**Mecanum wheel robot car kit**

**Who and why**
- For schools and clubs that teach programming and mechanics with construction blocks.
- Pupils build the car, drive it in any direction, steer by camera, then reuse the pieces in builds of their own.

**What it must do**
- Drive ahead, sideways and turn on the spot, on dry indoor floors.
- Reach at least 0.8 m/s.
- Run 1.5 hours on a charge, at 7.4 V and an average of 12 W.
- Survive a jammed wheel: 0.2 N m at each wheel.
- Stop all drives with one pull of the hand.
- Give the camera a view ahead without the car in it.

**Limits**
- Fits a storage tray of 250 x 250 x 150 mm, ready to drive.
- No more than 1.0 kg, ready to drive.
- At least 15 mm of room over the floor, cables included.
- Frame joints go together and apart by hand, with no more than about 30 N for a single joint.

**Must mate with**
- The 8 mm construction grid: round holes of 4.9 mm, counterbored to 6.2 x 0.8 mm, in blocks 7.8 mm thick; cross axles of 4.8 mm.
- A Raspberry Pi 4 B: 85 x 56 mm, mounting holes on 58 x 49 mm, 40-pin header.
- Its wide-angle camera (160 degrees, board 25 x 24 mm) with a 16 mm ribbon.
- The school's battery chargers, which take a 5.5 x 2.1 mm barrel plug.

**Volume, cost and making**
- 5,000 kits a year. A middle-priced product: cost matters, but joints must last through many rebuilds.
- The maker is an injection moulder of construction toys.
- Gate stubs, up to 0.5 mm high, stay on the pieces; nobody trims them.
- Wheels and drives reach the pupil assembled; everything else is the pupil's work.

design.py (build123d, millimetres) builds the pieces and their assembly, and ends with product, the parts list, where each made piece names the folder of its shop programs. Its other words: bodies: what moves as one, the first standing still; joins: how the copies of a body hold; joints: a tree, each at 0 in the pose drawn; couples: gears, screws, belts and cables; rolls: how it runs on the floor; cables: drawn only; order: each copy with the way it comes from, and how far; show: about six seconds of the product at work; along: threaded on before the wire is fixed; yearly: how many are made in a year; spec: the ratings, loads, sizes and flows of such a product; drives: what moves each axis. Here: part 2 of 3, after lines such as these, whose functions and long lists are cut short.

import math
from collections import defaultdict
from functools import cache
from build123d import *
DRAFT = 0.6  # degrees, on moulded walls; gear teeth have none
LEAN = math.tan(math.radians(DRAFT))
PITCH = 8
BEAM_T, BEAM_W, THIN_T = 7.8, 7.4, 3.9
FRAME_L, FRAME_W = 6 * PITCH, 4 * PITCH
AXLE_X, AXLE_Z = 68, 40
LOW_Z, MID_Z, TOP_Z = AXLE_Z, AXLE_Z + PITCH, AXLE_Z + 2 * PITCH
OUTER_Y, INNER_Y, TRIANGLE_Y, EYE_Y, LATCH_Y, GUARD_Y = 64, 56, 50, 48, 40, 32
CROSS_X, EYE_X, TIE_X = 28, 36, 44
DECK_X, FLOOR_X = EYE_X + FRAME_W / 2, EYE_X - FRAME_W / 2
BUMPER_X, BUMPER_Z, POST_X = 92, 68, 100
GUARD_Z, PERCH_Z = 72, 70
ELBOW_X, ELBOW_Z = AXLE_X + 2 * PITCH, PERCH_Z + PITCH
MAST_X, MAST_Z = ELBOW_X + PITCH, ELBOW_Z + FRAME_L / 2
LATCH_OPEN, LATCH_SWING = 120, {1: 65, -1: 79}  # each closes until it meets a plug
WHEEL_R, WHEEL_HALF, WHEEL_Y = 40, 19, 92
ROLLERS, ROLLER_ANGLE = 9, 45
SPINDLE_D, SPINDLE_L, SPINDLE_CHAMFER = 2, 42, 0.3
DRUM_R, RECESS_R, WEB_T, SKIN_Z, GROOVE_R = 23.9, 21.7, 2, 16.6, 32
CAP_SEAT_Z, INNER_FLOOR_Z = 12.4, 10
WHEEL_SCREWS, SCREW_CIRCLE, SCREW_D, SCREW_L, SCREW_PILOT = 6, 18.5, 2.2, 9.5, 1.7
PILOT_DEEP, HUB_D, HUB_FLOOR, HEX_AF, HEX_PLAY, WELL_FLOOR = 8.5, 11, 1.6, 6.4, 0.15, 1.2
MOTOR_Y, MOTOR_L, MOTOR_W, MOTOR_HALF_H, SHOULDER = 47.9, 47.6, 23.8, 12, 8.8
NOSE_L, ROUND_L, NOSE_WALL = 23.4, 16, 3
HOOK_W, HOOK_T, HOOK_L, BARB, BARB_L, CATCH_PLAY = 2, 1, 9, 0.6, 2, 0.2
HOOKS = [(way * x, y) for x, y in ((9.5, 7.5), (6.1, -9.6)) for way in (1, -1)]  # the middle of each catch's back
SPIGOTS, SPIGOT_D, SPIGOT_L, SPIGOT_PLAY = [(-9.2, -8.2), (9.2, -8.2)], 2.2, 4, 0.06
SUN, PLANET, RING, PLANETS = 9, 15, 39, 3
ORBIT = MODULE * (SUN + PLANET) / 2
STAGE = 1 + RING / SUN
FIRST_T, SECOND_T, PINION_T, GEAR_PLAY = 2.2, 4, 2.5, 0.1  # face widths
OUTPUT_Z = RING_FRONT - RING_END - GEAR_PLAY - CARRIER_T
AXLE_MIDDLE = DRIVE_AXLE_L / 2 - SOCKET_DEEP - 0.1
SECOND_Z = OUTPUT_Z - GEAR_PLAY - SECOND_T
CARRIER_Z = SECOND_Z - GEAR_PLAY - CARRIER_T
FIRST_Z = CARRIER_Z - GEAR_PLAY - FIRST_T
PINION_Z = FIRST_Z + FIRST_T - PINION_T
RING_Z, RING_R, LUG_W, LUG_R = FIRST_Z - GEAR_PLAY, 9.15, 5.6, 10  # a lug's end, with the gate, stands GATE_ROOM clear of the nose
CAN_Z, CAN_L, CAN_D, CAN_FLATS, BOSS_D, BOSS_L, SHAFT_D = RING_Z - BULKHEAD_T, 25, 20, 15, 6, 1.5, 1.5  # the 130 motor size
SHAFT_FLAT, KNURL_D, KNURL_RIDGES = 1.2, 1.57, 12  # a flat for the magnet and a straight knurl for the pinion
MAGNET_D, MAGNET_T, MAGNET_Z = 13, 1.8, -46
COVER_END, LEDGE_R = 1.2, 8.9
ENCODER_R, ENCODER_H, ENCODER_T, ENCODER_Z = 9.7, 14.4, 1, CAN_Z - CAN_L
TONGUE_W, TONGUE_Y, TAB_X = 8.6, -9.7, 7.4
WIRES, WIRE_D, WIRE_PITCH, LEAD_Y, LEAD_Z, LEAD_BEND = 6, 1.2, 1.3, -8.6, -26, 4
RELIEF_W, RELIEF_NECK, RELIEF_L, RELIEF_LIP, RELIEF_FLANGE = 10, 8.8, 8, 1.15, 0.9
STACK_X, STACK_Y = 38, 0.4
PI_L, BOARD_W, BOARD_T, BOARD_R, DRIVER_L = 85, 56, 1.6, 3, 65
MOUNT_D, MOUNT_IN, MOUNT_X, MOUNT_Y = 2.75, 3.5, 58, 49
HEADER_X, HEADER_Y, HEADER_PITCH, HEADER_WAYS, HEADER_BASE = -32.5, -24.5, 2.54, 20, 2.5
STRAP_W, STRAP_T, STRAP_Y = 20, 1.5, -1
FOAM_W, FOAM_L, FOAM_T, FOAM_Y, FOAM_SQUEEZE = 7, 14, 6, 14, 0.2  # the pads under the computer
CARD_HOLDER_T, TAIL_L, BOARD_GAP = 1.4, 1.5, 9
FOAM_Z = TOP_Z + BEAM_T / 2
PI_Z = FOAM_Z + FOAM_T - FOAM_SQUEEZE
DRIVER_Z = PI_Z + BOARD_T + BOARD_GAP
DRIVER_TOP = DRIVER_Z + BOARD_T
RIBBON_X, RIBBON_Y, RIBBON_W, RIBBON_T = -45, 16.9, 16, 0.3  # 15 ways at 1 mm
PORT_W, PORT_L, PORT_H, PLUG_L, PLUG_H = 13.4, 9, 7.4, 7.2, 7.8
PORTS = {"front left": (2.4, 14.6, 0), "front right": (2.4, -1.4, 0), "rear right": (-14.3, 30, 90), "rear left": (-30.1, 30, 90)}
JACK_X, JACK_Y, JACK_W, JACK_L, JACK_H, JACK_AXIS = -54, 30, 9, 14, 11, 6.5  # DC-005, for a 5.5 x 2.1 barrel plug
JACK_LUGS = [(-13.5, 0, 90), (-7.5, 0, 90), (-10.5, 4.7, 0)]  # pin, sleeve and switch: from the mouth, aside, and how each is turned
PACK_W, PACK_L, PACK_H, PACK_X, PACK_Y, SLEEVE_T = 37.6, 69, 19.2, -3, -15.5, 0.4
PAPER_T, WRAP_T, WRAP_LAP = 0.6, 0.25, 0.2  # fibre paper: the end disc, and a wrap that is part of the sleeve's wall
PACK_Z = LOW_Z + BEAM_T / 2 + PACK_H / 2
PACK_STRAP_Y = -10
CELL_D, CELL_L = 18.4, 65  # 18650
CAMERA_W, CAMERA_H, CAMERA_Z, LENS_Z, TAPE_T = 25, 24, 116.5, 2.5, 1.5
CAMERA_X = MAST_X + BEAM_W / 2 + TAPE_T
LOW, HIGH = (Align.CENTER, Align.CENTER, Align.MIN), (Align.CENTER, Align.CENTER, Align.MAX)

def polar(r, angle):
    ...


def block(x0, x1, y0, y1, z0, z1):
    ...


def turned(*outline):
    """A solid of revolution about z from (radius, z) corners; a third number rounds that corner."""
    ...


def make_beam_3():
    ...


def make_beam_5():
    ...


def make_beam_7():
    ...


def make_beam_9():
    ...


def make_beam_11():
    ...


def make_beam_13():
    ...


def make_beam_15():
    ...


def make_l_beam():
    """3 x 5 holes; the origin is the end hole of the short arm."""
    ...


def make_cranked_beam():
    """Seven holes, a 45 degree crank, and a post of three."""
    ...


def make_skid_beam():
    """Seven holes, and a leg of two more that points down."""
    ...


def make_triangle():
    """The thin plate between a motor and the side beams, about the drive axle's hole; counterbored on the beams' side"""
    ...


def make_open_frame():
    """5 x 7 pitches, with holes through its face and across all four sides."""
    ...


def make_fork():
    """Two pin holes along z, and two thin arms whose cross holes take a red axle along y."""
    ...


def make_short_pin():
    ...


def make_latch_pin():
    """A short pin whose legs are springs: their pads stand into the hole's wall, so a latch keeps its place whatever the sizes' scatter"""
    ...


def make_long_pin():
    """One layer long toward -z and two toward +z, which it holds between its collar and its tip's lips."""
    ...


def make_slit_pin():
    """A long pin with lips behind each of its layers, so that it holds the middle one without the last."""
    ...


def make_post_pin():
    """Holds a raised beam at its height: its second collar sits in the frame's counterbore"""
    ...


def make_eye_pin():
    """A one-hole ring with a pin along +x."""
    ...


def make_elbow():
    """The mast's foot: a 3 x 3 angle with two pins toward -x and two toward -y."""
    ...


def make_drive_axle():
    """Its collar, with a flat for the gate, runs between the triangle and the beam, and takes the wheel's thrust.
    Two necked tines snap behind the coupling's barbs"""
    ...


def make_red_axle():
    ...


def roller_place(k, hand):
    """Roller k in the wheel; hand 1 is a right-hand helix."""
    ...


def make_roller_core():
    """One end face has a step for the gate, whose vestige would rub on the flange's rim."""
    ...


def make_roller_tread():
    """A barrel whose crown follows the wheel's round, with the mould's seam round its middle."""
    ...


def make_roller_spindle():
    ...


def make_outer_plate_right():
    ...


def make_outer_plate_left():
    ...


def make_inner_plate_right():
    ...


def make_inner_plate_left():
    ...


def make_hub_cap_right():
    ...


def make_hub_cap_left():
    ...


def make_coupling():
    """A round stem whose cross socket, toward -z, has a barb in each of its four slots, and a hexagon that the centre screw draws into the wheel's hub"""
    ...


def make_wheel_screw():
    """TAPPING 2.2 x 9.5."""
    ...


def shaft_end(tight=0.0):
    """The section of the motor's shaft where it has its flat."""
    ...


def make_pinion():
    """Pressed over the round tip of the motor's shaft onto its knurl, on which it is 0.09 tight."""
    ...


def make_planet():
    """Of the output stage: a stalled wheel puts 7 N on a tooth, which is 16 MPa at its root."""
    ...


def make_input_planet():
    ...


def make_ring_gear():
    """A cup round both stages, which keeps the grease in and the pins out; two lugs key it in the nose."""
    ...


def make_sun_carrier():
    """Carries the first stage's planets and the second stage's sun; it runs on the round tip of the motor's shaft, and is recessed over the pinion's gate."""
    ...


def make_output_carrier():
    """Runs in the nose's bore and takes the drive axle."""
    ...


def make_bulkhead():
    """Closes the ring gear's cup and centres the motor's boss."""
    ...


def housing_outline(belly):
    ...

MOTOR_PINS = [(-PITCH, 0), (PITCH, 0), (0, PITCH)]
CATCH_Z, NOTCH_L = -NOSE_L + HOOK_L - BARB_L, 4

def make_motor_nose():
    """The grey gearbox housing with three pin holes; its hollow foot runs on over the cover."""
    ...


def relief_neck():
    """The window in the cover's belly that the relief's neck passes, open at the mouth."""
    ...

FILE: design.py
@cache
def make_motor_cover():
    """The white cup that nests the can motor, with a T slot for the lead's relief. Two spigots centre it on the nose; two catches above and two below hold it."""
    mouth, deep = Plane.XY.offset(-NOSE_L), MOTOR_L - NOSE_L - COVER_END
    floor, tip, spigot = Plane.XY.offset(COVER_END - MOTOR_L), -NOSE_L + HOOK_L, SPIGOT_D / 2
    ledge = ENCODER_Z - ENCODER_T - 0.05 - floor.origin.Z  # it holds the motor forward by the rim of its board
    with BuildPart() as nest:
        with BuildSketch(mouth.reverse()):
            Rectangle(MOTOR_W, CAN_FLATS + 0.06 + 2 * deep * LEAN)
        extrude(amount=deep, taper=DRAFT)
        with Locations(floor):
            add(turned((0, 0), (LEDGE_R - 0.1, 0), (LEDGE_R, ledge), (CAN_D / 2 + 0.03, ledge), (CAN_D / 2 + 0.6, deep), (0, deep)), mode=Mode.INTERSECT)
    with BuildPart() as part:
        with BuildSketch(mouth):
            add(housing_outline(5))
        extrude(amount=NOSE_L - MOTOR_L, taper=DRAFT)
        chamfer(part.edges().group_by(Axis.Z)[0], 0.4)
        add(nest.part, mode=Mode.SUBTRACT)
        with BuildSketch(floor):  # the way for the board's tongue and the lead
            with Locations((0, TONGUE_Y - 0.3)):
                Rectangle(TONGUE_W + 0.2, 4, align=(Align.CENTER, Align.MIN))
        extrude(amount=deep, taper=-DRAFT, mode=Mode.SUBTRACT)
        add(relief_neck(), mode=Mode.SUBTRACT)
        with BuildSketch(mouth.offset(-RELIEF_L - 0.2)):
            with Locations((0, RELIEF_LIP - MOTOR_HALF_H - 0.05)):
                Rectangle(RELIEF_W + 0.2, RELIEF_FLANGE + 0.1, align=(Align.CENTER, Align.MIN))
        extrude(amount=RELIEF_L + 0.2, taper=-DRAFT, mode=Mode.SUBTRACT)
        with Locations(*[(x, y, -NOSE_L) for x, y in SPIGOTS]):
            add(turned((0, 0), (spigot, 0), (spigot - SPIGOT_L * LEAN, SPIGOT_L - 0.5), (spigot - 0.4, SPIGOT_L), (0, SPIGOT_L)))
        for x, y in HOOKS:
            way = 1 if y > 0 else -1
            with BuildSketch(mouth):
                with Locations((x, y - way * HOOK_T / 2)):
                    Rectangle(HOOK_W, HOOK_T)
            extrude(amount=HOOK_L, taper=DRAFT)
            with BuildSketch(Plane.YZ.offset(x)):
                Polygon(*[(y + way * out, z) for out, z in ((-0.2, CATCH_Z), (BARB, CATCH_Z), (BARB, CATCH_Z + 0.4), (-0.2, tip))][::way], align=None)
            extrude(amount=HOOK_W / 2 - 0.2, both=True)
    return part.part


@cache
def make_lead_relief():
    """Moulded on the six wires where they turn out of the housing; it passes their pull to the cover, and the nose shuts it in."""
    front, flange = -NOSE_L - 0.1, RELIEF_LIP - MOTOR_HALF_H
    with BuildPart() as part:
        add(block(-RELIEF_W / 2, RELIEF_W / 2, flange, flange + RELIEF_FLANGE, front - RELIEF_L, front))
        add(block(-RELIEF_NECK / 2, RELIEF_NECK / 2, LEAD_Y - LEAD_BEND, -CAN_FLATS / 2, front - RELIEF_L, front))
        chamfer(part.faces().sort_by(Axis.Z)[0].edges(), 0.3)
        with BuildSketch(Plane.YZ):
            with Locations((LEAD_Y - LEAD_BEND, LEAD_Z - LEAD_BEND)):
                for r, mode in ((LEAD_BEND + WIRE_D / 2, Mode.ADD), (LEAD_BEND - WIRE_D / 2, Mode.SUBTRACT)):
                    Circle(r, mode=mode)
                Rectangle(2 * LEAD_BEND, 2 * LEAD_BEND, align=Align.MIN, mode=Mode.INTERSECT)
            with Locations((LEAD_Y, LEAD_Z - LEAD_BEND)):
                Rectangle(WIRE_D, RELIEF_L, align=(Align.CENTER, Align.MAX))
        extrude(amount=WIRES * WIRE_PITCH / 2, both=True, mode=Mode.SUBTRACT)
    return part.part


@cache
def make_motor_can():
    """Steel can with its two magnets, sintered bushes and solder tabs; the front face is z = 0."""
    with BuildPart() as part:
        with BuildSketch():
            Circle(CAN_D / 2)
            Rectangle(2 * CAN_D, CAN_FLATS, mode=Mode.INTERSECT)
        extrude(amount=-CAN_L)
        Cylinder(BOSS_D / 2, BOSS_L, align=LOW)
        with Locations((0, 0, -CAN_L)):
            Cylinder(BOSS_D / 2, BOSS_L, align=HIGH)
            with Locations(*TAB_HOLES):
                Box(0.3, 1.1, 2, align=HIGH)
        with Locations((0, 0, -1.5)):
            Cylinder(6.7, CAN_L - 3, align=HIGH, mode=Mode.SUBTRACT)
        Cylinder(SHAFT_D / 2 + 0.02, 3 * CAN_L, mode=Mode.SUBTRACT)
    return part.part


@cache
def make_motor_rotor():
    """Shaft, three-slot armature and commutator."""
    flat_end = MAGNET_Z + MAGNET_T
    with BuildPart() as part:
        with BuildSketch(Plane.XY.offset(-4)):
            Circle(6.4)
            with PolarLocations(6, 3):
                Rectangle(4, 1.4, mode=Mode.SUBTRACT)
        extrude(amount=-13)
        with Locations((0, 0, -1.6)):
            Cylinder(2, CAN_L - 3.2, align=HIGH)
        with Locations((0, 0, flat_end - CAN_Z)):
            Cylinder(SHAFT_D / 2, SECOND_Z + 1 - flat_end, align=LOW)
        chamfer(part.edges().sort_by(Axis.Z)[-1], 0.2)
        with BuildSketch(Plane.XY.offset(PINION_Z - CAN_Z)):
            Polygon(*[polar(SHAFT_D / 2 - 0.05 if k % 2 else KNURL_D / 2, k * 180 / KNURL_RIDGES) for k in range(2 * KNURL_RIDGES)], align=None)
        extrude(amount=PINION_T - 0.3)
        with BuildSketch(Plane.XY.offset(MAGNET_Z - CAN_Z)):
            add(shaft_end())
        extrude(amount=MAGNET_T)
    return part.part


@cache
def make_encoder_magnet():
    with BuildPart() as part:
        Cylinder(MAGNET_D / 2, MAGNET_T, align=LOW)
        extrude(shaft_end(0.02), amount=MAGNET_T, dir=(0, 0, 1), mode=Mode.SUBTRACT)
    return part.part


LEAD_HOLES = [((k - (WIRES - 1) / 2) * WIRE_PITCH, LEAD_Y) for k in range(WIRES)]
TAB_HOLES = [(-TAB_X, 0), (TAB_X, 0)]
WIRE_HOLE_D, TAB_HOLE_D, BOSS_HOLE_D = 0.6, 1.4, 6.2


@cache
def make_encoder_board():
    """Sits on the motor's rear boss and is soldered to its tabs; all parts and joints stand on its open side, with 3 mm of room."""
    with BuildPart() as part:
        with BuildSketch() as outline:
            Circle(ENCODER_R)
            Rectangle(2 * ENCODER_R, ENCODER_H, mode=Mode.INTERSECT)
            Rectangle(TONGUE_W, -TONGUE_Y, align=(Align.CENTER, Align.MAX))
            fillet([v for v in outline.vertices() if abs(abs(v.X) - TONGUE_W / 2) < 0.01], 0.5)
            for spots, d in ((LEAD_HOLES, WIRE_HOLE_D), (TAB_HOLES, TAB_HOLE_D), ([(0, 0)], BOSS_HOLE_D)):
                with Locations(*spots):
                    Circle(d / 2, mode=Mode.SUBTRACT)
        extrude(amount=ENCODER_T)
    return part.part


# ---------------------------------------------------------------- boards, supply and camera

MOUNT_HOLES = [(-MOUNT_IN - x, y * MOUNT_Y / 2) for x in (0, MOUNT_X) for y in (1, -1)]
SLOT_L, SLOT_W = RIBBON_W + 2, 2
HEADER_HOLE_D, PORT_HOLE_D, LUG_SLOT_L, LUG_SLOT_W, PORT_PITCH, PORT_LEGS = 1, 0.8, 3, 1, 2, 7
HEADER_HOLES = [(HEADER_X + ((HEADER_WAYS - 1) / 2 - k) * HEADER_PITCH, HEADER_Y + row * HEADER_PITCH / 2) for k in range(HEADER_WAYS) for row in (1, -1)]
PORT_HOLES = [[tuple(Vector(x, y) + Vector(-PORT_LEGS, (k - (WIRES - 1) / 2) * PORT_PITCH).rotate(Axis.Z, turn))[:2] for k in range(WIRES)]
              for x, y, turn in PORTS.values()]
JACK_SLOTS = [Pos(JACK_X - aside, JACK_Y + back) * Rot(0, 0, turn + 90) for back, aside, turn in JACK_LUGS]
TEST_X, TEST_Y, TEST_PITCH = -MOUNT_IN - MOUNT_X, -18.4, 3.1
TEST_HOLES = [(TEST_X + u * TEST_PITCH / 2, TEST_Y + v * TEST_PITCH / 2) for u in (1, -1) for v in (1, -1)]


@cache
def make_driver_board():
    with BuildPart() as part:
        with BuildSketch():
            RectangleRounded(DRIVER_L, BOARD_W, BOARD_R, align=(Align.MAX, Align.CENTER))
            for spots, d in ((MOUNT_HOLES, MOUNT_D), (HEADER_HOLES, HEADER_HOLE_D), (sum(PORT_HOLES, []), PORT_HOLE_D), (TEST_HOLES, HEADER_HOLE_D)):
                with Locations(*spots):
                    Circle(d / 2, mode=Mode.SUBTRACT)
            with Locations(*JACK_SLOTS):
                SlotOverall(LUG_SLOT_L, LUG_SLOT_W, mode=Mode.SUBTRACT)
            with Locations((RIBBON_X, RIBBON_Y)):
                SlotOverall(SLOT_L, SLOT_W, rotation=90, mode=Mode.SUBTRACT)
        extrude(amount=BOARD_T)
    return part.part


@cache
def make_computer_board():
    """With its card holder, memory card and the header's solder tails underneath, and its larger chips on top."""
    with BuildPart() as part:
        with BuildSketch():
            RectangleRounded(PI_L, BOARD_W, BOARD_R, align=(Align.MAX, Align.CENTER))
            with Locations(*MOUNT_HOLES):
                Circle(MOUNT_D / 2, mode=Mode.SUBTRACT)
        extrude(amount=BOARD_T)
        add(block(-13, -1.5, -6, 6, -CARD_HOLDER_T, 0))
        add(block(-1.5, 2.5, -5.5, 5.5, -1.1, -0.3))
        with Locations((HEADER_X, HEADER_Y)):
            with header_ways():
                Box(0.64, 0.64, TAIL_L, align=HIGH)
        for x, y, length, width in ((-45, -6.5, 10, 15), (-59, 4, 8, 8), (-59, -10, 6, 6), (-12, -14, 11, 13), (-67.5, 23, 3, 3)):
            with Locations((x, y, BOARD_T)):
                Box(length, width, 1, align=LOW)
    return part.part


def shell(length, width, high, mouths):
    """A socket that stands on z = 0 and opens at x = 0 toward +x; mouths are (width, height, z, depth)."""
    with BuildPart() as part:
        Box(length, width, high, align=(Align.MAX, Align.CENTER, Align.MIN))
        fillet(part.edges().filter_by(Axis.X).group_by(Axis.Z)[-1], 0.5)
        for w, h, z, deep in mouths:
            add(block(-deep, 0, -w / 2, w / 2, z - h / 2, z + h / 2), mode=Mode.SUBTRACT)
    return part.part


@cache
def make_network_socket():
    """RJ45, with the folded laps of its shield on both sides."""
    with BuildPart() as part:
        add(shell(21.3, 16, 13.5, [(11.8, 7, 7.5, 14), (6, 2.5, 3, 12)]))
        with BuildSketch(Plane.XZ):
            Polygon((-15, 13), (-11, 9.5), (-10, 9.5), (-6, 13), align=None)
        extrude(amount=8.2, both=True)
        add(block(-14, 0, -5.9, 5.9, 4, 11), mode=Mode.SUBTRACT)
    return part.part


@cache
def make_usb_socket():
    with BuildPart() as part:
        add(shell(17.3, 13.2, 15.6, [(12.3, 5.1, 3.6, 9), (12.3, 5.1, 12.2, 9)]))
        for z in (4.6, 13.2):
            add(block(-9, -0.6, -5.5, 5.5, z - 0.9, z + 0.9))
        # the spring fingers lanced in its shield: two on top, two in each side
        with BuildSketch(Plane.XY.offset(15.6)):
            with Locations((-5, -3), (-5, 3)):
                Trapezoid(4, 6, 80, rotation=-90)
                with Locations((-0.4, 0)):
                    Trapezoid(2.6, 5.2, 82, rotation=-90, mode=Mode.SUBTRACT)
        extrude(amount=-0.3, mode=Mode.SUBTRACT)
        for way in (1, -1):
            with BuildSketch(Plane.XZ.offset(way * 6.6)):
                with Locations((-5, 3.6), (-5, 12.2)):
                    Rectangle(7, 2.6)
                    Rectangle(6, 1.4, align=(Align.CENTER, Align.CENTER), mode=Mode.SUBTRACT)
                with Locations((-12.5, 4.5), (-12.5, 12.5)):
                    Circle(0.7)
            extrude(amount=-way * 0.2, mode=Mode.SUBTRACT)
    return part.part


@cache
def make_video_socket():
    return shell(7.5, 6.6, 3, [(5.9, 2.3, 1.5, 5)])


@cache
def make_power_socket():
    return shell(7.4, 9, 3.2, [(8.3, 2.5, 1.6, 6)])


@cache
def make_audio_socket():
    with BuildPart() as part:
        add(shell(12, 7, 6, []))
        with BuildSketch(Plane.YZ):
            with Locations((0, 3)):
                Circle(2.9)
                Circle(1.8, mode=Mode.SUBTRACT)
        extrude(amount=2.5)
    return part.part


@cache
def make_processor():
    with BuildPart() as part:
        Box(15, 15, 2.4, align=LOW)
        chamfer(part.edges().group_by(Axis.Z)[-1], 1)
    return part.part


@cache
def make_ribbon_socket():
    """A latching socket for the 15-way ribbon, which comes in from +z through the funnel of its latch bar."""
    with BuildPart() as part:
        Box(2.6, 19.4, 4.3, align=LOW)
        add(block(-1.3, 1.3, -10.3, 10.3, 4.3, 5.5))
        with BuildSketch(Plane.XY.offset(5.5)):
            Rectangle(1.4, RIBBON_W + 1.2)
        extrude(amount=-0.9, taper=30, mode=Mode.SUBTRACT)
        with Locations((0, 0, 2)):
            Box(RIBBON_T - 0.02, RIBBON_W, 4, align=LOW, mode=Mode.SUBTRACT)
    return part.part


def header_ways():
    return GridLocations(HEADER_PITCH, HEADER_PITCH, HEADER_WAYS, 2)


@cache
def make_pin_header():
    """2 x 20 square pins of 0.64 at 2.54."""
    with BuildPart() as part:
        Box(HEADER_WAYS * HEADER_PITCH, 2 * HEADER_PITCH, HEADER_BASE, align=LOW)
        with header_ways():
            Box(0.64, 0.64, HEADER_BASE + 6, align=LOW)
    return part.part


@cache
def make_header_socket():
    """Hangs under the driver from z = 0."""
    with BuildPart() as part:
        Box(HEADER_WAYS * HEADER_PITCH, 2 * HEADER_PITCH, BOARD_GAP - HEADER_BASE, align=HIGH)
        with Locations((0, 0, -0.4)):
            with header_ways():
                Box(0.62, 0.62, BOARD_GAP, align=HIGH, mode=Mode.SUBTRACT)
    return part.part


def tongue(tight=0.0):
    """The keyed section of a motor plug."""
    with BuildSketch(Plane.YZ) as sketch:
        with Locations((0, 3.4)):
            Rectangle(10.6 + tight, 4 + tight)
        with Locations((0, 5.7)):
            Rectangle(4, 1.2)
    return sketch.sketch


@cache
def make_motor_socket():
    """Six ways; it opens at x = 0 toward +x."""
    with BuildPart() as part:
        add(shell(PORT_L, PORT_W, PORT_H, []))
        extrude(tongue(), amount=-6, mode=Mode.SUBTRACT)
        with Locations((-PORT_L, 0, 1)):
            with GridLocations(0, WIRE_PITCH, 1, WIRES):
                Box(1, 0.6, 4.5, align=LOW, mode=Mode.SUBTRACT)
        for way in (1, -1):
            with Locations((-4, way * PORT_W / 2, 3.7)):
                Box(4.5, 1, 3, mode=Mode.SUBTRACT)
    return part.part


@cache
def make_motor_plug():
    with BuildPart() as part:
        add(block(0, PLUG_L, -PORT_W / 2, PORT_W / 2, 0.2, PLUG_H))
        fillet(part.edges().filter_by(Axis.X), 0.8)
        extrude(tongue(0.04), amount=-5.8)
        add(block(1.5, PLUG_L - 1.5, -4, 4, PLUG_H - 0.6, PLUG_H), mode=Mode.SUBTRACT)
        for way in (1, -1):
            with Locations((PLUG_L / 2, way * PORT_W / 2, PLUG_H / 2)):
                with GridLocations(2, 0, 3, 1):
                    Box(0.8, 0.8, 5, mode=Mode.SUBTRACT)
    return part.part


@cache
def make_barrel_jack():
    """DC-005, for a 5.5 x 2.1 plug, with three flat lugs and the rivet of its centre pin; it opens at x = 0 toward +x."""
    mouth = Plane.YZ.shift_origin((0, 0, JACK_AXIS))
    with BuildPart() as part:
        add(block(-3.5, 0, -JACK_W / 2, JACK_W / 2, 0, JACK_H))
        add(block(-JACK_L, 0, -4, 4, 0, JACK_AXIS))
        with BuildSketch(mouth):
            Circle(4)
        extrude(amount=-JACK_L)
        with BuildSketch(mouth):
            Circle(5.5 / 2)
            Circle(2.1 / 2, mode=Mode.SUBTRACT)
        extrude(amount=-9.5, mode=Mode.SUBTRACT)
        with BuildSketch(mouth.offset(-JACK_L)):
            Circle(1.6)
            Circle(0.8, mode=Mode.SUBTRACT)
        extrude(amount=-0.4)
        for back, aside, turn in JACK_LUGS:
            with Locations(Pos(back, aside, -BOARD_T - TAIL_L) * Rot(0, 0, turn)):
                Box(2.4, 0.4, BOARD_T + TAIL_L + 2, align=LOW)
        back, aside, _ = JACK_LUGS[-1]
        add(block(back - 1.2, back + 1.2, 0, aside + 0.2, 1.6, 2))
    return part.part


BARREL_OUT, BARREL_LEG = 4.5, 18


@cache
def make_barrel_plug():
    """Angled, with its barrel toward -x and its ribbed leg downward."""
    with BuildPart() as part:
        with BuildSketch(Plane.YZ):
            Circle(5.5 / 2)
            Circle(2.1 / 2, mode=Mode.SUBTRACT)
        extrude(amount=-9.3)
        with BuildSketch(Plane.YZ):
            Circle(4)
        extrude(amount=2 * BARREL_OUT)
        fillet(part.edges().sort_by(Axis.X)[-1], 2)
        ribs = [corner for z in (-10, -12.5, -15) for corner in ((3, z), (2.2, z), (2.2, z - 1), (3, z - 1))]
        with Locations((BARREL_OUT, 0)):
            add(turned((0, 0), (3.5, 0), (3.3, -9), *ribs, (2.6, -BARREL_LEG), (0, -BARREL_LEG)))
    return part.part


def pack_wrap():
    """Hard fibre paper round both cells, from the end disc on. It keeps the header's solder tails off their cans when the computer is pressed down"""
    with BuildPart() as part:
        with BuildSketch(Plane.XY.offset(PAPER_T - WRAP_LAP)):
            for wall, mode in ((SLEEVE_T - WRAP_T, Mode.ADD), (SLEEVE_T, Mode.SUBTRACT)):
                SlotOverall(PACK_W - 2 * wall, PACK_H - 2 * wall, mode=mode)
        extrude(amount=CELL_L + WRAP_LAP)
    return part.part


@cache
def make_pack_sleeve():
    """Shrunk over two wrapped cells that lie along z; it is open at -z."""
    with BuildPart() as part:
        with BuildSketch():
            SlotOverall(PACK_W, PACK_H)
        extrude(amount=PACK_L / 2, both=True)
        fillet(part.edges().group_by(Axis.Z)[0] + part.edges().group_by(Axis.Z)[-1], 1)
        with BuildSketch():
            SlotOverall(PACK_W - 2 * SLEEVE_T, PACK_H - 2 * SLEEVE_T)
        extrude(amount=PACK_L / 2 - SLEEVE_T, both=True, mode=Mode.SUBTRACT)
        with Locations((0, 0, SLEEVE_T - PACK_L / 2)):
            add(pack_wrap(), mode=Mode.SUBTRACT)
        with BuildSketch():
            SlotOverall(PACK_W - 6, PACK_H - 6)
        extrude(amount=-PACK_L, mode=Mode.SUBTRACT)
    return part.part


def pack_disc(thick):
    with BuildPart() as part:
        with BuildSketch():
            SlotOverall(PACK_W - 2 * SLEEVE_T, PACK_H - 2 * SLEEVE_T)
        extrude(amount=thick)
    return part.part


@cache
def make_pack_paper():
    with BuildPart() as part:
        add(pack_disc(PAPER_T))
        add(pack_wrap())
    return part.part


@cache
def make_pack_protection():
    """Protection board with fuse and thermistor"""
    return pack_disc(PACK_L - 2 * SLEEVE_T - CELL_L - PAPER_T)


@cache
def make_cells():
    """Two 18650 cells, joined in series by a welded nickel strip"""
    with BuildPart() as part:
        with GridLocations(CELL_D, 0, 2, 1):
            Cylinder(CELL_D / 2 - 0.02, CELL_L, align=LOW)
        Box(CELL_D, 6, 0.3, align=LOW)
    return part.part


def band(inside):
    """A strap of even thickness round a closed outline in the xz plane."""
    with BuildPart() as part:
        with BuildSketch(Plane.XZ):
            add(inside)
            offset(amount=STRAP_T)
            add(inside, mode=Mode.SUBTRACT)
        extrude(amount=STRAP_W / 2, both=True)
    return part.part


FLOOR_UNDER, FLOOR_BARS = LOW_Z - BEAM_T / 2, PITCH / 2 + BEAM_W / 2


@cache
def make_pack_strap():
    """Cinches the pack down on the floor, round the two bars in its middle"""
    r = PACK_H / 2
    with BuildSketch() as inside:
        with BuildLine():
            Line((-FLOOR_BARS, FLOOR_UNDER), (FLOOR_BARS, FLOOR_UNDER))
            for way in (1, -1):
                CenterArc((PACK_X + way * (PACK_W / 2 - r), PACK_Z), r, 90, -way * 180)
        make_hull()
    return band(inside.sketch)


@cache
def make_foam_pad():
    """Four of them, squeezed by the strap, stand the computer clear of the pack and off its card.
    They lie on the decks' frames over the line of the eyes, about which a deck can swing, so that the strap doesn't tip it"""
    with BuildPart() as part:
        Box(FOAM_W, FOAM_L, FOAM_T - FOAM_SQUEEZE, align=LOW)
    return part.part


STRAP_FRONT, STRAP_REAR, STRAP_TOP, BUCKLE_Z, BUCKLE_H, BUCKLE_D = 52.4, -51.4, 86.6, 72, 9, 3


@cache
def make_board_strap():
    """Runs over the plugs and sockets and under the tie beams and the pack's strap; both ends are turned round the buckle's bars."""
    tie, under = TIE_X + BEAM_T / 2, LOW_Z - BEAM_W / 2
    bar_x, belly = STRAP_REAR - STRAP_T / 2, FLOOR_UNDER - STRAP_T
    with BuildSketch() as inside:
        with BuildLine():
            Polyline((STRAP_REAR, BUCKLE_Z), (STRAP_REAR, TOP_Z), (-tie, under + BEAM_W), (-tie, under), (-FLOOR_BARS - 0.5, belly), (FLOOR_BARS + 0.5, belly),
                     (tie, under), (tie, under + BEAM_W), (STRAP_FRONT, TOP_Z + PITCH), (STRAP_FRONT, BUCKLE_Z))
            FilletPolyline((STRAP_FRONT, BUCKLE_Z), (STRAP_FRONT, DRIVER_TOP + PLUG_H), (STACK_X, DRIVER_TOP + PLUG_H), radius=4.5)
            ThreePointArc((STACK_X, DRIVER_TOP + PLUG_H), (0, STRAP_TOP), (-44, PI_Z + BOARD_T + 15.9))
            FilletPolyline((-44, PI_Z + BOARD_T + 15.9), (STRAP_REAR, PI_Z + BOARD_T + 15.4), (STRAP_REAR, BUCKLE_Z), radius=2)
        make_face()
    with BuildPart() as part:
        add(band(inside.sketch))
        add(block(bar_x - 2, bar_x + 2, -STRAP_W, STRAP_W, BUCKLE_Z - BUCKLE_H / 2, BUCKLE_Z + BUCKLE_H / 2), mode=Mode.SUBTRACT)
        for r, mode in ((BUCKLE_D / 2 + 1, Mode.ADD), (BUCKLE_D / 2, Mode.SUBTRACT)):
            with Locations(*[(bar_x, 0, BUCKLE_Z + way * BUCKLE_H / 2) for way in (1, -1)]):
                Cylinder(r, STRAP_W, rotation=(90, 0, 0), mode=mode)
    return part.part


@cache
def make_buckle():
    with BuildPart() as part:
        with BuildLine(Plane.YZ) as ring:
            w, h = STRAP_W / 2 + 2.2, BUCKLE_H / 2
            FilletPolyline((-w, -h), (w, -h), (w, h), (-w, h), radius=2, close=True)
        path = Wire(ring.edges())
        with BuildSketch(Plane(path @ 0, z_dir=path % 0)):
            Circle(BUCKLE_D / 2)
        sweep(path=path)
    return part.part


@cache
def make_camera():
    """Board, lens holder and M12 lens; it looks along +z, with +y up."""
    with BuildPart() as part:
        with BuildSketch():
            RectangleRounded(CAMERA_W, CAMERA_H, 1)
            with Locations((0, 3.75)):
                with GridLocations(21, 12.5, 2, 2):
                    Circle(1, mode=Mode.SUBTRACT)
        extrude(amount=1.2)
        with Locations((0, LENS_Z, 1.2)):
            Box(14, 14, 2.8, align=LOW)
            with GridLocations(17.5, 0, 2, 1):
                Box(4, 4, 2, align=LOW)
            add(turned((0, 0), (6.4, 0), (6.4, 8.4), (5.6, 8.4), (5.6, 11), (7, 11.4), (7, 14.4), (6.4, 15), (5, 15), (4.6, 14.4), (0, 14.4)))
            with PolarLocations(6.4, 16):
                Box(1.1, 1.3, 5.2, align=LOW)
            with Locations((0, 0, 5.8)):  # the lens's knurled lock ring
                with PolarLocations(6.4, 32):
                    Box(0.8, 0.6, 2.6, align=LOW)
        with Locations(*[(x, 10.8, 1.2) for x in (-6, -3, 0, 3, 6)], *[(x, y, 1.2) for x in (-10.5, 10.5) for y in (-5.5, 6.5)]):
            Box(1.6, 0.8, 0.6, align=LOW)
        with Locations((0, LENS_Z, 9.4)):
            Sphere(7.6, arc_size1=50, align=None)
    return part.part


@cache
def make_camera_tape():
    with BuildPart() as part:
        Box(20, 15, TAPE_T, align=LOW)
    return part.part


RIBBON_BENDS = [(11, -62), (22, -57), (70, -12), (48, 44)]  # radius and turn, from the camera on
RIBBON_SKEW = (ELBOW_X + 2, 0), (STACK_X + RIBBON_X + 4, STACK_Y + RIBBON_Y)  # its middle in plan, where it runs aslant
CAMERA_SOCKET = (CAMERA_X + 2.5, CAMERA_Z - CAMERA_H / 2 + 5.5)


@cache
def ribbon_path():
    """From the camera's socket back through the mast, over in an arch, and down through the driver's slot."""
    x, z = CAMERA_SOCKET
    end = STACK_X + RIBBON_X
    with BuildLine() as line:
        run = Line((x, z - 2), (x, z - 6))
        for radius, turn in RIBBON_BENDS:
            run = JernArc(run @ 1, run % 1, radius, turn)
        start = run @ 1
        radius = (start.X - end) / (1 + (run % 1).Y)
        run = JernArc(start, run % 1, radius, (run % 1).get_angle(Vector(0, -1)))
        Line(run @ 1, (end, PI_Z + BOARD_T + 2))
    return Plane.XZ * Wire(line.edges())

@cache
def make_ribbon():
    x, z = CAMERA_SOCKET
    with BuildPart() as part:
        with BuildSketch(Plane.XY.offset(z - 2)):
            with Locations((x, 0)):
                Rectangle(RIBBON_T, 4 * RIBBON_W)
        sweep(path=ribbon_path())
        with BuildSketch():
            middle = [(x + 2, 0), RIBBON_SKEW[0], RIBBON_SKEW[1], (STACK_X + RIBBON_X - 2, STACK_Y + RIBBON_Y)]
            Polygon(*[(u, v + RIBBON_W / 2) for u, v in middle], *[(u, v - RIBBON_W / 2) for u, v in middle[::-1]], align=None)
        extrude(amount=150, both=True, mode=Mode.INTERSECT)
    return part.part


# ---------------------------------------------------------------- where each copy stands, and what it is joined to

places, joins, bodies, joints, couples, cables = defaultdict(list), [], {"frame": []}, [], [], []
X, Y, Z = Vector(1, 0, 0), Vector(0, 1, 0), Vector(0, 0, 1)


def place(piece, where, body=None):
    places[piece].append(where)
    name = f"{piece}-{len(places[piece])}"
    if body:
        bodies.setdefault(body, []).append(name)
    return name


def at(x, y, z, holes, run):
    """A block at a grid point, with its own z along its holes and its own x along its run."""
    return Plane((x, y, z), x_dir=run, z_dir=holes).location


def pin(piece, where, snapped=(), pressed=()):
    name = place(piece, where)
    joins.extend([name, other, "snap"] for other in snapped)
    joins.extend([name, other, "press"] for other in pressed)
    return name


def put(names, way, travel=12):
    return {"put": [names] if isinstance(names, str) else list(names), "from": rounded(way), "travel": travel}


def rounded(v):
    return [round(c, 3) + 0.0 for c in v]


def point(where, *local):
    return (where * Pos(*local)).position


def hinge(name, on, where, axis):
    joints.append({"name": name, "type": "hinge", "on": on, "moves": name, "at": rounded(where.position), "axis": rounded(axis)})


# corner: (end, side, hand, the wheel's angle as it stands)
CORNERS = {"front left": (1, 1, 1, 20), "front right": (1, -1, -1, 2), "rear left": (-1, 1, -1, 27), "rear right": (-1, -1, 1, 18)}
HANDS = {1: "right-hand", -1: "left-hand"}
groups, drives, tyres, noses, axles = [], [], [], {}, {}


def motor_place(corner):
    end, side = CORNERS[corner][:2]
    return at(end * AXLE_X, side * MOTOR_Y, AXLE_Z, side * Y, -side * X)


def encoder_place(corner):
    return motor_place(corner) * Pos(0, 0, ENCODER_Z) * Rot(0, 180, 0)


def build_gearmotor(corner):
    """Two greased planetary stages of 16:3; every gear stands in mesh at the road wheel's angle."""
    side, angle = CORNERS[corner][1], CORNERS[corner][3]
    home, out = motor_place(corner), CORNERS[corner][1] * Y
    wheel, middle, rotor = f"{corner} wheel", f"{corner} carrier", f"{corner} rotor"

    def on_axis(z, turn=0.0):
        return home * Pos(0, 0, z) * Rot(0, 0, turn)

    nose, cover = place("Motor nose", home), place("Motor cover", home)
    ring, bulkhead = place("Ring gear", on_axis(RING_Z)), place("Bulkhead", on_axis(CAN_Z))
    can = place("Motor can", on_axis(CAN_Z))
    board = place("Encoder board", encoder_place(corner))
    relief = place("Lead relief", home)
    output = place("Output carrier", on_axis(OUTPUT_Z, angle), wheel)
    sun = place("Sun carrier", on_axis(CARRIER_Z, angle * STAGE), middle)
    shaft = place("Motor rotor", on_axis(CAN_Z, angle * STAGE ** 2), rotor)
    pinion = place("Pinion", on_axis(PINION_Z, angle * STAGE ** 2), rotor)
    magnet = place("Encoder magnet", on_axis(MAGNET_Z, angle * STAGE ** 2), rotor)
    joins.extend([[cover, nose, "snap"], [pinion, shaft, "press"], [magnet, shaft, "press"], [board, can, "solder"]])
    for body in (wheel, middle, rotor):
        hinge(body, "frame", home, Y)
    stages = []
    for stage, (piece, held_by, turn, z, sun_body, sun_gear) in enumerate((("Planet", wheel, angle, SECOND_Z, middle, sun),
                                                                           ("Input planet", middle, angle * STAGE, FIRST_Z, rotor, pinion))):
        stages.append([])
        for k in range(PLANETS):
            body = f"{corner} planet {stage * PLANETS + k + 1}"
            where = on_axis(z, turn + k * 360 / PLANETS) * Pos(ORBIT, 0) * Rot(0, 0, -turn * RING / PLANET)
            stages[-1].append(place(piece, where, body))
            hinge(body, held_by, where, Y)
            couples.append({"follows": body, "drive": held_by, "ratio": -RING / PLANET, "between": [stages[-1][-1], ring], "planet": True})
        couples.append({"follows": sun_body, "drive": held_by, "ratio": STAGE, "between": [sun_gear, stages[-1][0]], "planet": True})
    drives.append({"joint": wheel, "by": [can, shaft], "rated": 0.08, "peak": 0.2, "speed": 1560})
    # the lead is soldered to the board, and the board to the motor, in the open; the relief lies against the can and goes into the cover with it
    groups.append({"group": f"{corner} can motor", "steps": [{"put": [can, shaft]}, put(pinion, out), put(board, -out), put(relief, -Z), put(magnet, -out)]})
    groups.append({"group": f"{corner} motor end", "steps": [{"put": [cover]}, put(f"@{corner} can motor", out, 35)]})
    groups.append({"group": f"{corner} gearmotor", "steps": [
        {"put": [nose]}, put(ring, -out, 45), put(output, -out, 50), put(stages[0], -out, 45), put(sun, -out, 45), put(stages[1], -out, 45),
        put(bulkhead, -out, 45), put(f"@{corner} motor end", -out, 45)]})
    noses[corner] = nose
    axles[corner] = place("Drive axle", on_axis(AXLE_MIDDLE, angle), wheel)
    joins.append([axles[corner], output, "press"])  # the cross drives it, and the collar keeps it in


def build_wheel(corner):
    _, side, hand, angle = CORNERS[corner]
    body, out = f"{corner} wheel", side * Y
    home = motor_place(corner) * Pos(0, 0, WHEEL_Y - MOTOR_Y) * Rot(0, 0, angle)
    outer = place(f"Outer plate {HANDS[hand]}", home, body)
    inner = place(f"Inner plate {HANDS[hand]}", home * Rot(180, 0, 0), body)
    cap = place(f"Hub cap {HANDS[hand]}", home, body)
    coupling = place("Coupling", home * Pos(0, 0, -INNER_FLOOR_Z), body)
    screws = [place("Wheel screw", home * Rot(0, 0, k * 360 / WHEEL_SCREWS) * Pos(SCREW_CIRCLE, 0, -WEB_T) * Rot(180, 0, 0), body) for k in range(WHEEL_SCREWS)]
    centre_screw = place("Wheel screw", home * Pos(0, 0, WEB_T + WELL_FLOOR), body)
    joins.append([axles[corner], coupling, "snap"])
    steps, treads = [{"put": [outer]}], []
    for k in range(ROLLERS):
        roller, where = f"{corner} roller {k + 1}", home * roller_place(k, hand)
        axis = point(where, 0, 0, 1) - where.position
        core, tread, spindle = place("Roller core", where, roller), place("Roller tread", where, roller), place("Roller spindle", where, body)
        joins.append([tread, core, "overmould"])
        hinge(roller, body, where, axis)
        # the tread is moulded round the core in a second tool, not pushed on
        groups.append({"group": roller, "steps": [{"put": [core]}, put(tread, axis, SPINDLE_L), put(spindle, axis, SPINDLE_L)]})
        radial = (where.position - home.position).normalized()
        steps.append({"put": [f"@{roller}"], "path": [rounded(axis * -4), rounded(radial * 20 - out * 6)]})
        treads.append(tread)
    steps += [put(inner, -out, 30), put(screws, -out, 25), put(coupling, -out, 25), put(cap, out, 20), put(centre_screw, out, 25)]
    groups.append({"group": body, "steps": steps})
    tyres.append([body, *treads])


def build_side(side):
    """Two layers of beams, two triangles and two gearmotors. One side is the other turned half round."""
    name, out = "left" if side > 0 else "right", side * Y
    ahead = -side

    def row(piece, x, y, z):
        return place(piece, at(x, side * y, z, out, ahead * X))

    def peg(x, z, *blocks):
        return pin("Black pin", at(x, side * (OUTER_Y + INNER_Y) / 2, z, out, X), blocks)

    rail = row("White beam 15", ahead * PITCH / 2, OUTER_Y, TOP_Z)
    splice = row("Grey beam 7", ahead * PITCH / 2, OUTER_Y, MID_Z)
    fish = row("Black beam 3", ahead * PITCH / 2, OUTER_Y, LOW_Z)
    first, last, seats = [{"put": [rail]}], [], {}
    for end in (1, -1):
        corner = f"{'front' if end > 0 else 'rear'} {name}"
        flat = (-end * Y, end * X)
        top = row("Grey beam 5", end * (AXLE_X - 2 * PITCH), INNER_Y, TOP_Z)
        mid = row("Grey beam 9", end * (AXLE_X - 4 * PITCH), INNER_Y, MID_Z)
        low = row("Grey beam 11", end * (AXLE_X - 3 * PITCH), INNER_Y, LOW_Z)
        triangle = place("Triangle", at(end * AXLE_X, side * TRIANGLE_Y, AXLE_Z, out, ahead * X))
        crank = place("Cranked beam", at(end * EYE_X, side * OUTER_Y, MID_Z, *flat))
        skid = place("Skid beam", at(end * EYE_X, side * OUTER_Y, LOW_Z, *flat))
        fork = place("Fork", at(end * POST_X, side * INNER_Y, BUMPER_Z, *flat))
        rail_pin = peg(end * TIE_X, TOP_Z, rail, top)
        apex = pin("Black pin", at(end * AXLE_X, side * (INNER_Y - PITCH / 2), TOP_Z, out, X), [top], [triangle])
        # the middle layers lie trapped between collar and nose; the ribs only take up their play
        through = [pin("Blue pin", at(end * AXLE_X + x, side * (OUTER_Y + INNER_Y) / 2, AXLE_Z + z, -out, X if z else Z),
                       [crank if z else skid, noses[corner]], [mid if z else low, triangle]) for x, z in MOTOR_PINS]
        pegs = [peg(end * TIE_X, MID_Z, crank, mid), peg(end * TIE_X, LOW_Z, skid, low),
                peg(end * PITCH / 2, MID_Z, splice, mid), peg(end * 2.5 * PITCH, MID_Z, splice, mid),
                peg(end * PITCH * (1.5 if end == ahead else 0.5), LOW_Z, fish, low)]
        post_pins = [peg(end * POST_X, BUMPER_Z + z, crank, fork) for z in (-PITCH / 2, PITCH / 2)]
        first += [put(rail_pin, -out), put(top, -out), put(apex, -out), put(triangle, -out), put(axles[corner], out, 15), put(mid, out), put(low, out, 32),
                  put(f"@{corner} gearmotor", -out), put(through, out, 20), put(pegs, out)]
        last += [put(skid, out, 24), put(crank, out), put(post_pins, -out), put(fork, -out)]
        seats[end] = {"top": top, "low": low, "fork": fork}
    groups.append({"group": f"{name} side", "steps": first + last + [put(splice, out), put(fish, out)]})
    return seats


def build_deck(end):
    """A cross beam with its open frame, L beams and eyes, and under it a tie beam with half of the floor."""
    name, out = "front" if end > 0 else "rear", end * X
    beam_ = place("Grey beam 13", at(end * CROSS_X, 0, TOP_Z, out, Y))
    frame = place("Open frame", at(end * DECK_X, 0, TOP_Z, Z, Y))
    tie = place("Dark beam 13", at(end * TIE_X, 0, LOW_Z, out, Y))
    joint_x = end * (CROSS_X + PITCH / 2)
    pegs = [pin("Black pin", at(joint_x, y, TOP_Z, out, Y), [beam_, frame]) for y in (-2 * PITCH, 2 * PITCH)]
    steps = [{"put": [beam_]}, put(pegs, out), put(frame, out)]
    floor = place("Open frame", at(end * FLOOR_X, 0, LOW_Z, Z, Y))  # the pack lies on it, and it keeps the tie from swinging on its eyes
    pegs = [pin("Black pin", at(end * (TIE_X - PITCH / 2), y, LOW_Z, out, Y), [tie, floor]) for y in (-2 * PITCH, 2 * PITCH)]
    tie_steps = [{"put": [tie]}, put(pegs, -out), put(floor, -out)]
    for side in (1, -1):
        pivot = pin("Black eye pin", at(end * EYE_X, side * GUARD_Y, TOP_Z, Y, -out), [beam_])
        where = at(end * EYE_X, side * LATCH_Y, TOP_Z, -end * Y, out)
        if side > 0:
            latch = f"{name} latch"
            arm = place("L beam", where * Rot(0, 0, -LATCH_OPEN), latch)
            peg = pin("Latch pin", at(end * EYE_X, LATCH_Y - PITCH / 2, TOP_Z, Y, X), [pivot])
            hinge(latch, "frame", where, -end * Y)
            joints[-1].update(range=[0, LATCH_SWING[end]], holds_by=[peg, arm])
        else:
            arm = post = place("L beam", where)
            peg = pin("Black pin", at(end * EYE_X, PITCH / 2 - LATCH_Y, TOP_Z, Y, X), [pivot, arm])
        eye = pin("Grey eye pin", at(end * EYE_X, side * EYE_Y, TOP_Z, out, side * Y), [sides[side][end]["top"]])
        long = pin("Deck pin", at(joint_x, side * EYE_Y, TOP_Z, out, Y), [beam_, eye])
        steps += [put(pivot, out), put(peg, side * Y), put(arm, side * Y), put(long, out), put(eye, out, 20)]
        eye = pin("Grey eye pin", at(end * EYE_X, side * EYE_Y, LOW_Z, out, side * Y), [sides[side][end]["low"]])
        peg = pin("Black pin", at(end * (EYE_X + TIE_X) / 2, side * EYE_Y, LOW_Z, out, Y), [tie, eye])
        tie_steps += [put(peg, -out), put(eye, -out)]
    groups.extend([{"group": f"{name} deck", "steps": steps}, {"group": f"{name} tie", "steps": tie_steps}])
    return {"frame": frame, "post": post, "tie": tie, "floor": floor}


def build_floor():
    pegs = [pin("Black pin", at(0, y, LOW_Z, X, Y), [decks[end]["floor"] for end in (1, -1)]) for y in (-2 * PITCH, 2 * PITCH)]
    groups.append({"group": "floor", "steps": [{"put": ["@front tie"]}, put(pegs, -X), put("@rear tie", -X)]})


def build_top():
    """Bumpers, the guard on the right, and the raised beams over both axles."""
    guard = place("White beam 15", at(PITCH / 2, -GUARD_Y, GUARD_Z, Y, X))
    guard_y = -GUARD_Y - PITCH / 2
    pegs = [pin("Black pin", at(end * x, guard_y, GUARD_Z, Y, X), [guard, decks[end]["post"]]) for end in (1, -1) for x in (PITCH / 2, EYE_X)]
    stops = [pin("Tan pin", at(x, guard_y, GUARD_Z, Y, X), [guard]) for x in (TIE_X, -TIE_X - PITCH)]
    steps, perches = [put(pegs, Y), put(guard, Y), put(stops, -Y, 20)], {}
    for end in (1, -1):
        bumper = place("White beam 15", at(end * BUMPER_X, 0, BUMPER_Z, Z, Y))
        reds = [pin("Red axle", Pos(end * BUMPER_X, side * INNER_Y, BUMPER_Z), pressed=[sides[side][end]["fork"]]) for side in (1, -1)]
        perches[end] = place("Grey beam 7", at(end * AXLE_X, 0, PERCH_Z, Z, Y))
        posts = [pin("Post pin", at(end * AXLE_X, side * FRAME_L / 2, PERCH_Z - PITCH / 2, -Z, X), [perches[end], decks[end]["frame"]]) for side in (1, -1)]
        steps += [put(bumper, -end * X, 10), put(reds, Z, 20), put(posts, Z, 20), put(perches[end], Z)]
    return steps, perches[1]


def build_mast(perch):
    frame = place("Open frame", at(MAST_X, 0, MAST_Z, X, Z))
    head = MAST_Z + FRAME_L / 2
    upper, lower, sill = (place("Yellow beam 3", at(MAST_X, 0, z, Z, Y)) for z in (head - PITCH, head - 2 * PITCH, ELBOW_Z + PITCH))
    hangers = [pin("Tan pin", at(MAST_X, y, head - PITCH / 2, -Z, Y), [frame, upper, lower]) for y in (-PITCH, PITCH)]
    pegs = [pin("Short tan pin", at(MAST_X, y, ELBOW_Z + PITCH / 2, Z, Y), [frame, sill]) for y in (-PITCH, PITCH)]
    elbows = [pin("Elbow", at(ELBOW_X, y, ELBOW_Z, Y, -X), [frame, perch]) for y in (-FRAME_W / 2, FRAME_W / 2)]
    tape = place("Camera tape", at(CAMERA_X - TAPE_T, 0, head - 1.5 * PITCH, X, Y))
    camera = place("Camera", at(CAMERA_X, 0, CAMERA_Z, X, Y))
    socket = place("Camera socket", at(CAMERA_SOCKET[0], 0, CAMERA_SOCKET[1], -Z, X))
    joins.extend([[tape, upper, "glue"], [tape, lower, "glue"], [camera, tape, "glue"]])

    def inside(names, lift):
        return {"put": [names] if isinstance(names, str) else names, "path": [[0, 0, lift], [-15, 0, 0]]}

    groups.append({"group": "mast", "steps": [
        {"put": [frame]}, inside(hangers, -9), inside(upper, -17), inside(lower, -9),
        inside(pegs, 8.1), inside(sill, 8.1), put(tape, X), put([camera, socket], X), put(elbows, -X)]})
    return socket


def build_electrics(camera_socket):
    pack = at(PACK_X, PACK_Y, PACK_Z, Y, X)
    first = SLEEVE_T - PACK_L / 2
    battery = [place("Pack sleeve", pack), place("Pack paper", pack * Pos(0, 0, first)),
               place("Cells", pack * Pos(0, 0, first + PAPER_T)),
               place("Pack protection", pack * Pos(0, 0, first + PAPER_T + CELL_L))]
    cinch = place("Pack strap", Pos(0, PACK_STRAP_Y))
    pads = {place("Foam pad", Pos(end * EYE_X, side * FOAM_Y, FOAM_Z)): decks[end]["frame"] for end in (1, -1) for side in (1, -1)}

    def on_board(z, x, y, turn=0):
        return Pos(STACK_X + x, STACK_Y + y, z) * Rot(0, 0, turn)

    top, edge = PI_Z + BOARD_T, BOARD_W / 2
    computer = [place("Computer board", on_board(PI_Z, 0, 0)), place("Pin header", on_board(top, HEADER_X, HEADER_Y)),
                place("Ribbon socket", on_board(top, RIBBON_X, RIBBON_Y)), place("Ribbon socket", on_board(top, -4, 0)),
                place("Network socket", on_board(top, -PI_L - 2.3, -17.75, 180)), *[place("USB socket", on_board(top, -PI_L - 2.3, y, 180)) for y in (19, 1)],
                place("Power socket", on_board(top, -11.2, edge + 1, 90)), *[place("Video socket", on_board(top, x, edge + 1, 90)) for x in (-26, -39.5)],
                place("Audio socket", on_board(top, -54, edge, 90)), place("Processor", on_board(top, -29.25, -4.5))]
    driver = place("Driver board", on_board(DRIVER_Z, 0, 0))
    header = place("Header socket", on_board(DRIVER_Z, HEADER_X, HEADER_Y))
    jack = place("Barrel jack", on_board(DRIVER_TOP, JACK_X, JACK_Y, 90))
    ports = [place("Motor socket", on_board(DRIVER_TOP, *spot)) for spot in PORTS.values()]
    plugs = [place("Motor plug", on_board(DRIVER_TOP, *spot)) for spot in PORTS.values()]
    barrel = place("Barrel plug", on_board(DRIVER_TOP + JACK_AXIS, JACK_X, JACK_Y, 90))
    strap = place("Board strap", Pos(0, STRAP_Y))
    buckle = place("Buckle", Pos(STRAP_REAR - STRAP_T / 2, STRAP_Y, BUCKLE_Z))
    ribbon = place("Ribbon", Location())
    joins.extend([part, driver, "solder"] for part in (header, jack, *ports))
    joins.extend([plug, port, "press"] for plug, port in zip((barrel, header, *plugs), (jack, computer[1], *ports)))
    joins.extend([cinch, other, "tie"] for other in (battery[0], decks[1]["floor"], decks[-1]["floor"]))
    joins.extend([pad, other, "glue"] for pad, frame in pads.items() for other in (frame, computer[0]))
    joins.extend([part, computer[0], "solder"] for part in computer[1:])
    joins.extend([strap, other, "tie"] for other in (computer[6], decks[1]["tie"], decks[-1]["tie"]))
    joins.extend([[ribbon, camera_socket, "press"], [ribbon, computer[2], "press"]])  # each socket's latch clamps it
    groups.append({"group": "driver", "steps": [{"put": [driver]}, put(header, -Z), put([jack, *ports], Z)]})
    # the ribbon is latched in the computer's socket while this lies open; the driver is threaded on over its free end, which then goes to the camera
    return ([{"put": battery, "path": [[0, 16, 0], [0, 0, 40]]}, {"put": [cinch], "in_place": "wound"}],
            [put(pads, Z, 20), put(computer, Z, 40), {"put": [ribbon], "in_place": "threaded"}, put("@driver", Z, 7),
             put(plugs[:2], X, 7), put([*plugs[2:], barrel], Y, 10), put(buckle, Z, 20), {"put": [strap], "in_place": "wound"}])


for corner_name in CORNERS:
    build_gearmotor(corner_name)
    build_wheel(corner_name)
sides = {way: build_side(way) for way in (-1, 1)}
decks = {way: build_deck(way) for way in (1, -1)}
build_floor()
top_steps, front_perch = build_top()
pack_steps, stack_steps = build_electrics(build_mast(front_perch))
order = [*groups, {"put": ["@right side"]}, put("@floor", Y), put("@front deck", Y), put("@rear deck", Y), put("@left side", Y),
         *pack_steps, *top_steps, *stack_steps, put("@mast", Z),
         *[put(f"@{corner} wheel", side * Y, 15) for corner, (_, side, *_) in CORNERS.items()]]

# Each motor lead, from its plug to the bend under its motor: (point, heading, the way across its six wires)
LEADS = {
    "front left": [((52, 15.3, 75), -Z, Y), ((52.2, 16, 56), -Z, Y), ((52.2, 19, 30), -Z, Y)],
    "front right": [((51.3, -1.6, 77), -Z, Y), ((50.5, -9, 67), -Z - Y, Y - Z), ((50.5, -16, 56), -Z, Y), ((52.2, -19, 30), -Z, Y)],
    "rear right": [((22.5, 45, 75), -Z, -X), ((17, 42, 56), -Z, -X), ((14, 37, 37), -Z - 0.7 * Y, -X), ((2, 21, 28), -X - Y, Y - X), ((-26, -5, 26), -X - 0.7 * Y, Y - 0.7 * X),
                   ((-46, -20, 21), -X - 0.2 * Y - 0.2 * Z, Y)],
    "rear left": [((1, 49, 81), Y - X - 0.2 * Z, -X - Y + 1.5 * Z), ((-20, 57, 75), -X - 0.25 * Z, Z), ((-33, 51, 71), -X - 2 * Y - Z, Z), ((-35.5, 40, 66.5), -Y, Z + X),
                  ((-43, 32.5, 65), -X - 0.3 * Y - 0.4 * Z, Z + Y), ((-51.5, 32, 54), -Z, Y), ((-52.2, 26, 32), -Z - 0.3 * Y, Y)]}


def lay_lead(corner):
    """Core k runs from way k of the plug to hole k of the encoder board: under the motor the lead makes a quarter twist, to whichever side its holes ask."""
    end, side = CORNERS[corner][:2]
    port, home, board = places["Motor plug"][list(PORTS).index(corner)], motor_place(corner), encoder_place(corner)
    row, out = point(board, 1, 0, 0) - board.position, point(home, 0, LEAD_Y - LEAD_BEND, LEAD_Z)
    way = [(point(port, PLUG_L, 0, PLUG_H / 2), point(port, 1, 0, 0) - port.position, point(port, 0, 1, 0) - port.position), *LEADS[corner],
           (out - end * 8.5 * X - 9 * Z, end * X, Y), (out - end * 1.5 * X - 5 * Z, end * X + 2 * Z, Y + row), (out, Z, row),
           (point(home, 0, LEAD_Y, LEAD_Z - LEAD_BEND), -side * Y, row), (point(board, 0, LEAD_Y, 0), -side * Y, row)]
    for offset_, _ in LEAD_HOLES:
        through = []
        for middle, heading, across in way:
            heading = heading.normalized()
            across = (across - heading * across.dot(heading)).normalized()
            through.append(["frame", rounded(Vector(middle) + across * offset_), rounded(heading)])
        cables.append({"d": WIRE_D, "finish": "black rubber", "through": through})


for corner_name in CORNERS:
    lay_lead(corner_name)
for core_y in (1 - RIBBON_W / 2, RIBBON_W / 2 - 1):  # the ribbon's outer cores, which feed the camera
    (x0, y0), (x1, y1) = RIBBON_SKEW
    stations = [(ribbon_path() @ (k / 40), ribbon_path() % (k / 40)) for k in range(41)]
    cables.append({"d": 0.15, "finish": "#eef0f4 plastic", "through": [
        ["frame", rounded(p + Y * (core_y + min(max(y0, (p.X - x0) * (y1 - y0) / (x1 - x0)), y1))), rounded(heading)] for p, heading in stations]})
barrel_end = point(places["Barrel plug"][0], BARREL_OUT, 0, -BARREL_LEG)
for core_x in (-0.9, 0.9):  # the pack's twin lead
    cables.append({"d": 1.8, "finish": "black rubber", "through": [
        ["frame", rounded(Vector(p) + across * core_x), rounded(heading)] for p, heading, across in (
            ((5, PACK_Y + PACK_L / 2, PACK_Z), Y, Z), ((7, 36, 54), Y, Z), ((-3, 48, 56), -X, Z), ((-17, 43, 54), -Y - 0.3 * X, Z - X),
            (barrel_end - 5 * Z, Z, -X), (barrel_end, Z, -X))]})

WHITE, GREY, DARK, BLACK, YELLOW = "#f4f1ea plastic", "#a9adb5 plastic", "#5d6066 plastic", "#141416 plastic", "#fdc012 plastic"
POM, PI, PACK, CAN = "acetal (POM)", "single-board computer Raspberry Pi 4 B 5 V 7 W", "Li-ion battery pack 2S 7.4 V 2600 mAh 5C with protection board, fuse and thermistor, cells wrapped in fibre paper", "DC motor 130 7.4 V 7400 rpm 1.2 A stalled, double 1.5 shaft with knurl and flat"
CAMERA, STRAP = "camera module 5 MP 160 degrees 3.3 V 0.5 W", "hook-and-loop strap 20 x 400 with buckle"


def made(folder, finish, material="ABS", **more):
    return {"folder": folder, "material": material, "finish": finish, **more}


def bought(name, finish, material, grams, **more):
    return {"bought": name, "finish": finish, "material": material, "grams": grams, **more}


if __name__ == "__main__":
    def copies(piece, shape):
        return [where * shape for where in places[piece]]

    assembly = Compound(children=[
        *copies("White beam 15", make_beam_15()),  # White beam 15
        *copies("Grey beam 13", make_beam_13()),  # Grey beam 13
        *copies("Dark beam 13", make_beam_13()),  # Dark beam 13
        *copies("Grey beam 11", make_beam_11()),  # Grey beam 11
        *copies("Grey beam 9", make_beam_9()),  # Grey beam 9
        *copies("Grey beam 7", make_beam_7()),  # Grey beam 7
        *copies("Grey beam 5", make_beam_5()),  # Grey beam 5
        *copies("Black beam 3", make_beam_3()),  # Black beam 3
        *copies("Yellow beam 3", make_beam_3()),  # Yellow beam 3
        *copies("L beam", make_l_beam()),  # L beam
        *copies("Cranked beam", make_cranked_beam()),  # Cranked beam
        *copies("Skid beam", make_skid_beam()),  # Skid beam
        *copies("Triangle", make_triangle()),  # Triangle
        *copies("Open frame", make_open_frame()),  # Open frame
        *copies("Fork", make_fork()),  # Fork
        *copies("Elbow", make_elbow()),  # Elbow
        *copies("Black pin", make_short_pin()),  # Black pin
        *copies("Latch pin", make_latch_pin()),  # Latch pin
        *copies("Short tan pin", make_short_pin()),  # Short tan pin
        *copies("Blue pin", make_long_pin()),  # Blue pin
        *copies("Deck pin", make_slit_pin()),  # Deck pin
        *copies("Post pin", make_post_pin()),  # Post pin
        *copies("Tan pin", make_slit_pin()),  # Tan pin
        *copies("Grey eye pin", make_eye_pin()),  # Grey eye pin
        *copies("Black eye pin", make_eye_pin()),  # Black eye pin
        *copies("Red axle", make_red_axle()),  # Red axle
        *copies("Drive axle", make_drive_axle()),  # Drive axle
        *copies("Outer plate right-hand", make_outer_plate_right()),  # Outer plate right-hand
        *copies("Outer plate left-hand", make_outer_plate_left()),  # Outer plate left-hand
        *copies("Inner plate right-hand", make_inner_plate_right()),  # Inner plate right-hand
        *copies("Inner plate left-hand", make_inner_plate_left()),  # Inner plate left-hand
        *copies("Hub cap right-hand", make_hub_cap_right()),  # Hub cap right-hand
        *copies("Hub cap left-hand", make_hub_cap_left()),  # Hub cap left-hand
        *copies("Coupling", make_coupling()),  # Coupling
        *copies("Wheel screw", make_wheel_screw()),  # Wheel screw
        *copies("Roller core", make_roller_core()),  # Roller core
        *copies("Roller tread", make_roller_tread()),  # Roller tread
        *copies("Roller spindle", make_roller_spindle()),  # Roller spindle
        *copies("Motor nose", make_motor_nose()),  # Motor nose
        *copies("Motor cover", make_motor_cover()),  # Motor cover
        *copies("Lead relief", make_lead_relief()),  # Lead relief
        *copies("Ring gear", make_ring_gear()),  # Ring gear
        *copies("Output carrier", make_output_carrier()),  # Output carrier
        *copies("Sun carrier", make_sun_carrier()),  # Sun carrier
        *copies("Planet", make_planet()),  # Planet
        *copies("Input planet", make_input_planet()),  # Input planet
        *copies("Pinion", make_pinion()),  # Pinion
        *copies("Bulkhead", make_bulkhead()),  # Bulkhead
        *copies("Motor can", make_motor_can()),  # Motor can
        *copies("Motor rotor", make_motor_rotor()),  # Motor rotor
        *copies("Encoder magnet", make_encoder_magnet()),  # Encoder magnet
        *copies("Encoder board", make_encoder_board()),  # Encoder board
        *copies("Driver board", make_driver_board()),  # Driver board
        *copies("Header socket", make_header_socket()),  # Header socket
        *copies("Motor socket", make_motor_socket()),  # Motor socket
        *copies("Motor plug", make_motor_plug()),  # Motor plug
        *copies("Barrel jack", make_barrel_jack()),  # Barrel jack
        *copies("Barrel plug", make_barrel_plug()),  # Barrel plug
        *copies("Computer board", make_computer_board()),  # Computer board
        *copies("Processor", make_processor()),  # Processor
        *copies("Pin header", make_pin_header()),  # Pin header
        *copies("Ribbon socket", make_ribbon_socket()),  # Ribbon socket
        *copies("Network socket", make_network_socket()),  # Network socket
        *copies("USB socket", make_usb_socket()),  # USB socket
        *copies("Video socket", make_video_socket()),  # Video socket
        *copies("Power socket", make_power_socket()),  # Power socket
        *copies("Audio socket", make_audio_socket()),  # Audio socket
        *copies("Pack sleeve", make_pack_sleeve()),  # Pack sleeve
        *copies("Pack paper", make_pack_paper()),  # Pack paper
        *copies("Cells", make_cells()),  # Cells
        *copies("Pack protection", make_pack_protection()),  # Pack protection
        *copies("Pack strap", make_pack_strap()),  # Pack strap
        *copies("Foam pad", make_foam_pad()),  # Foam pad
        *copies("Board strap", make_board_strap()),  # Board strap
        *copies("Buckle", make_buckle()),  # Buckle
        *copies("Camera", make_camera()),  # Camera
        *copies("Camera socket", make_ribbon_socket()),  # Camera socket
        *copies("Camera tape", make_camera_tape()),  # Camera tape
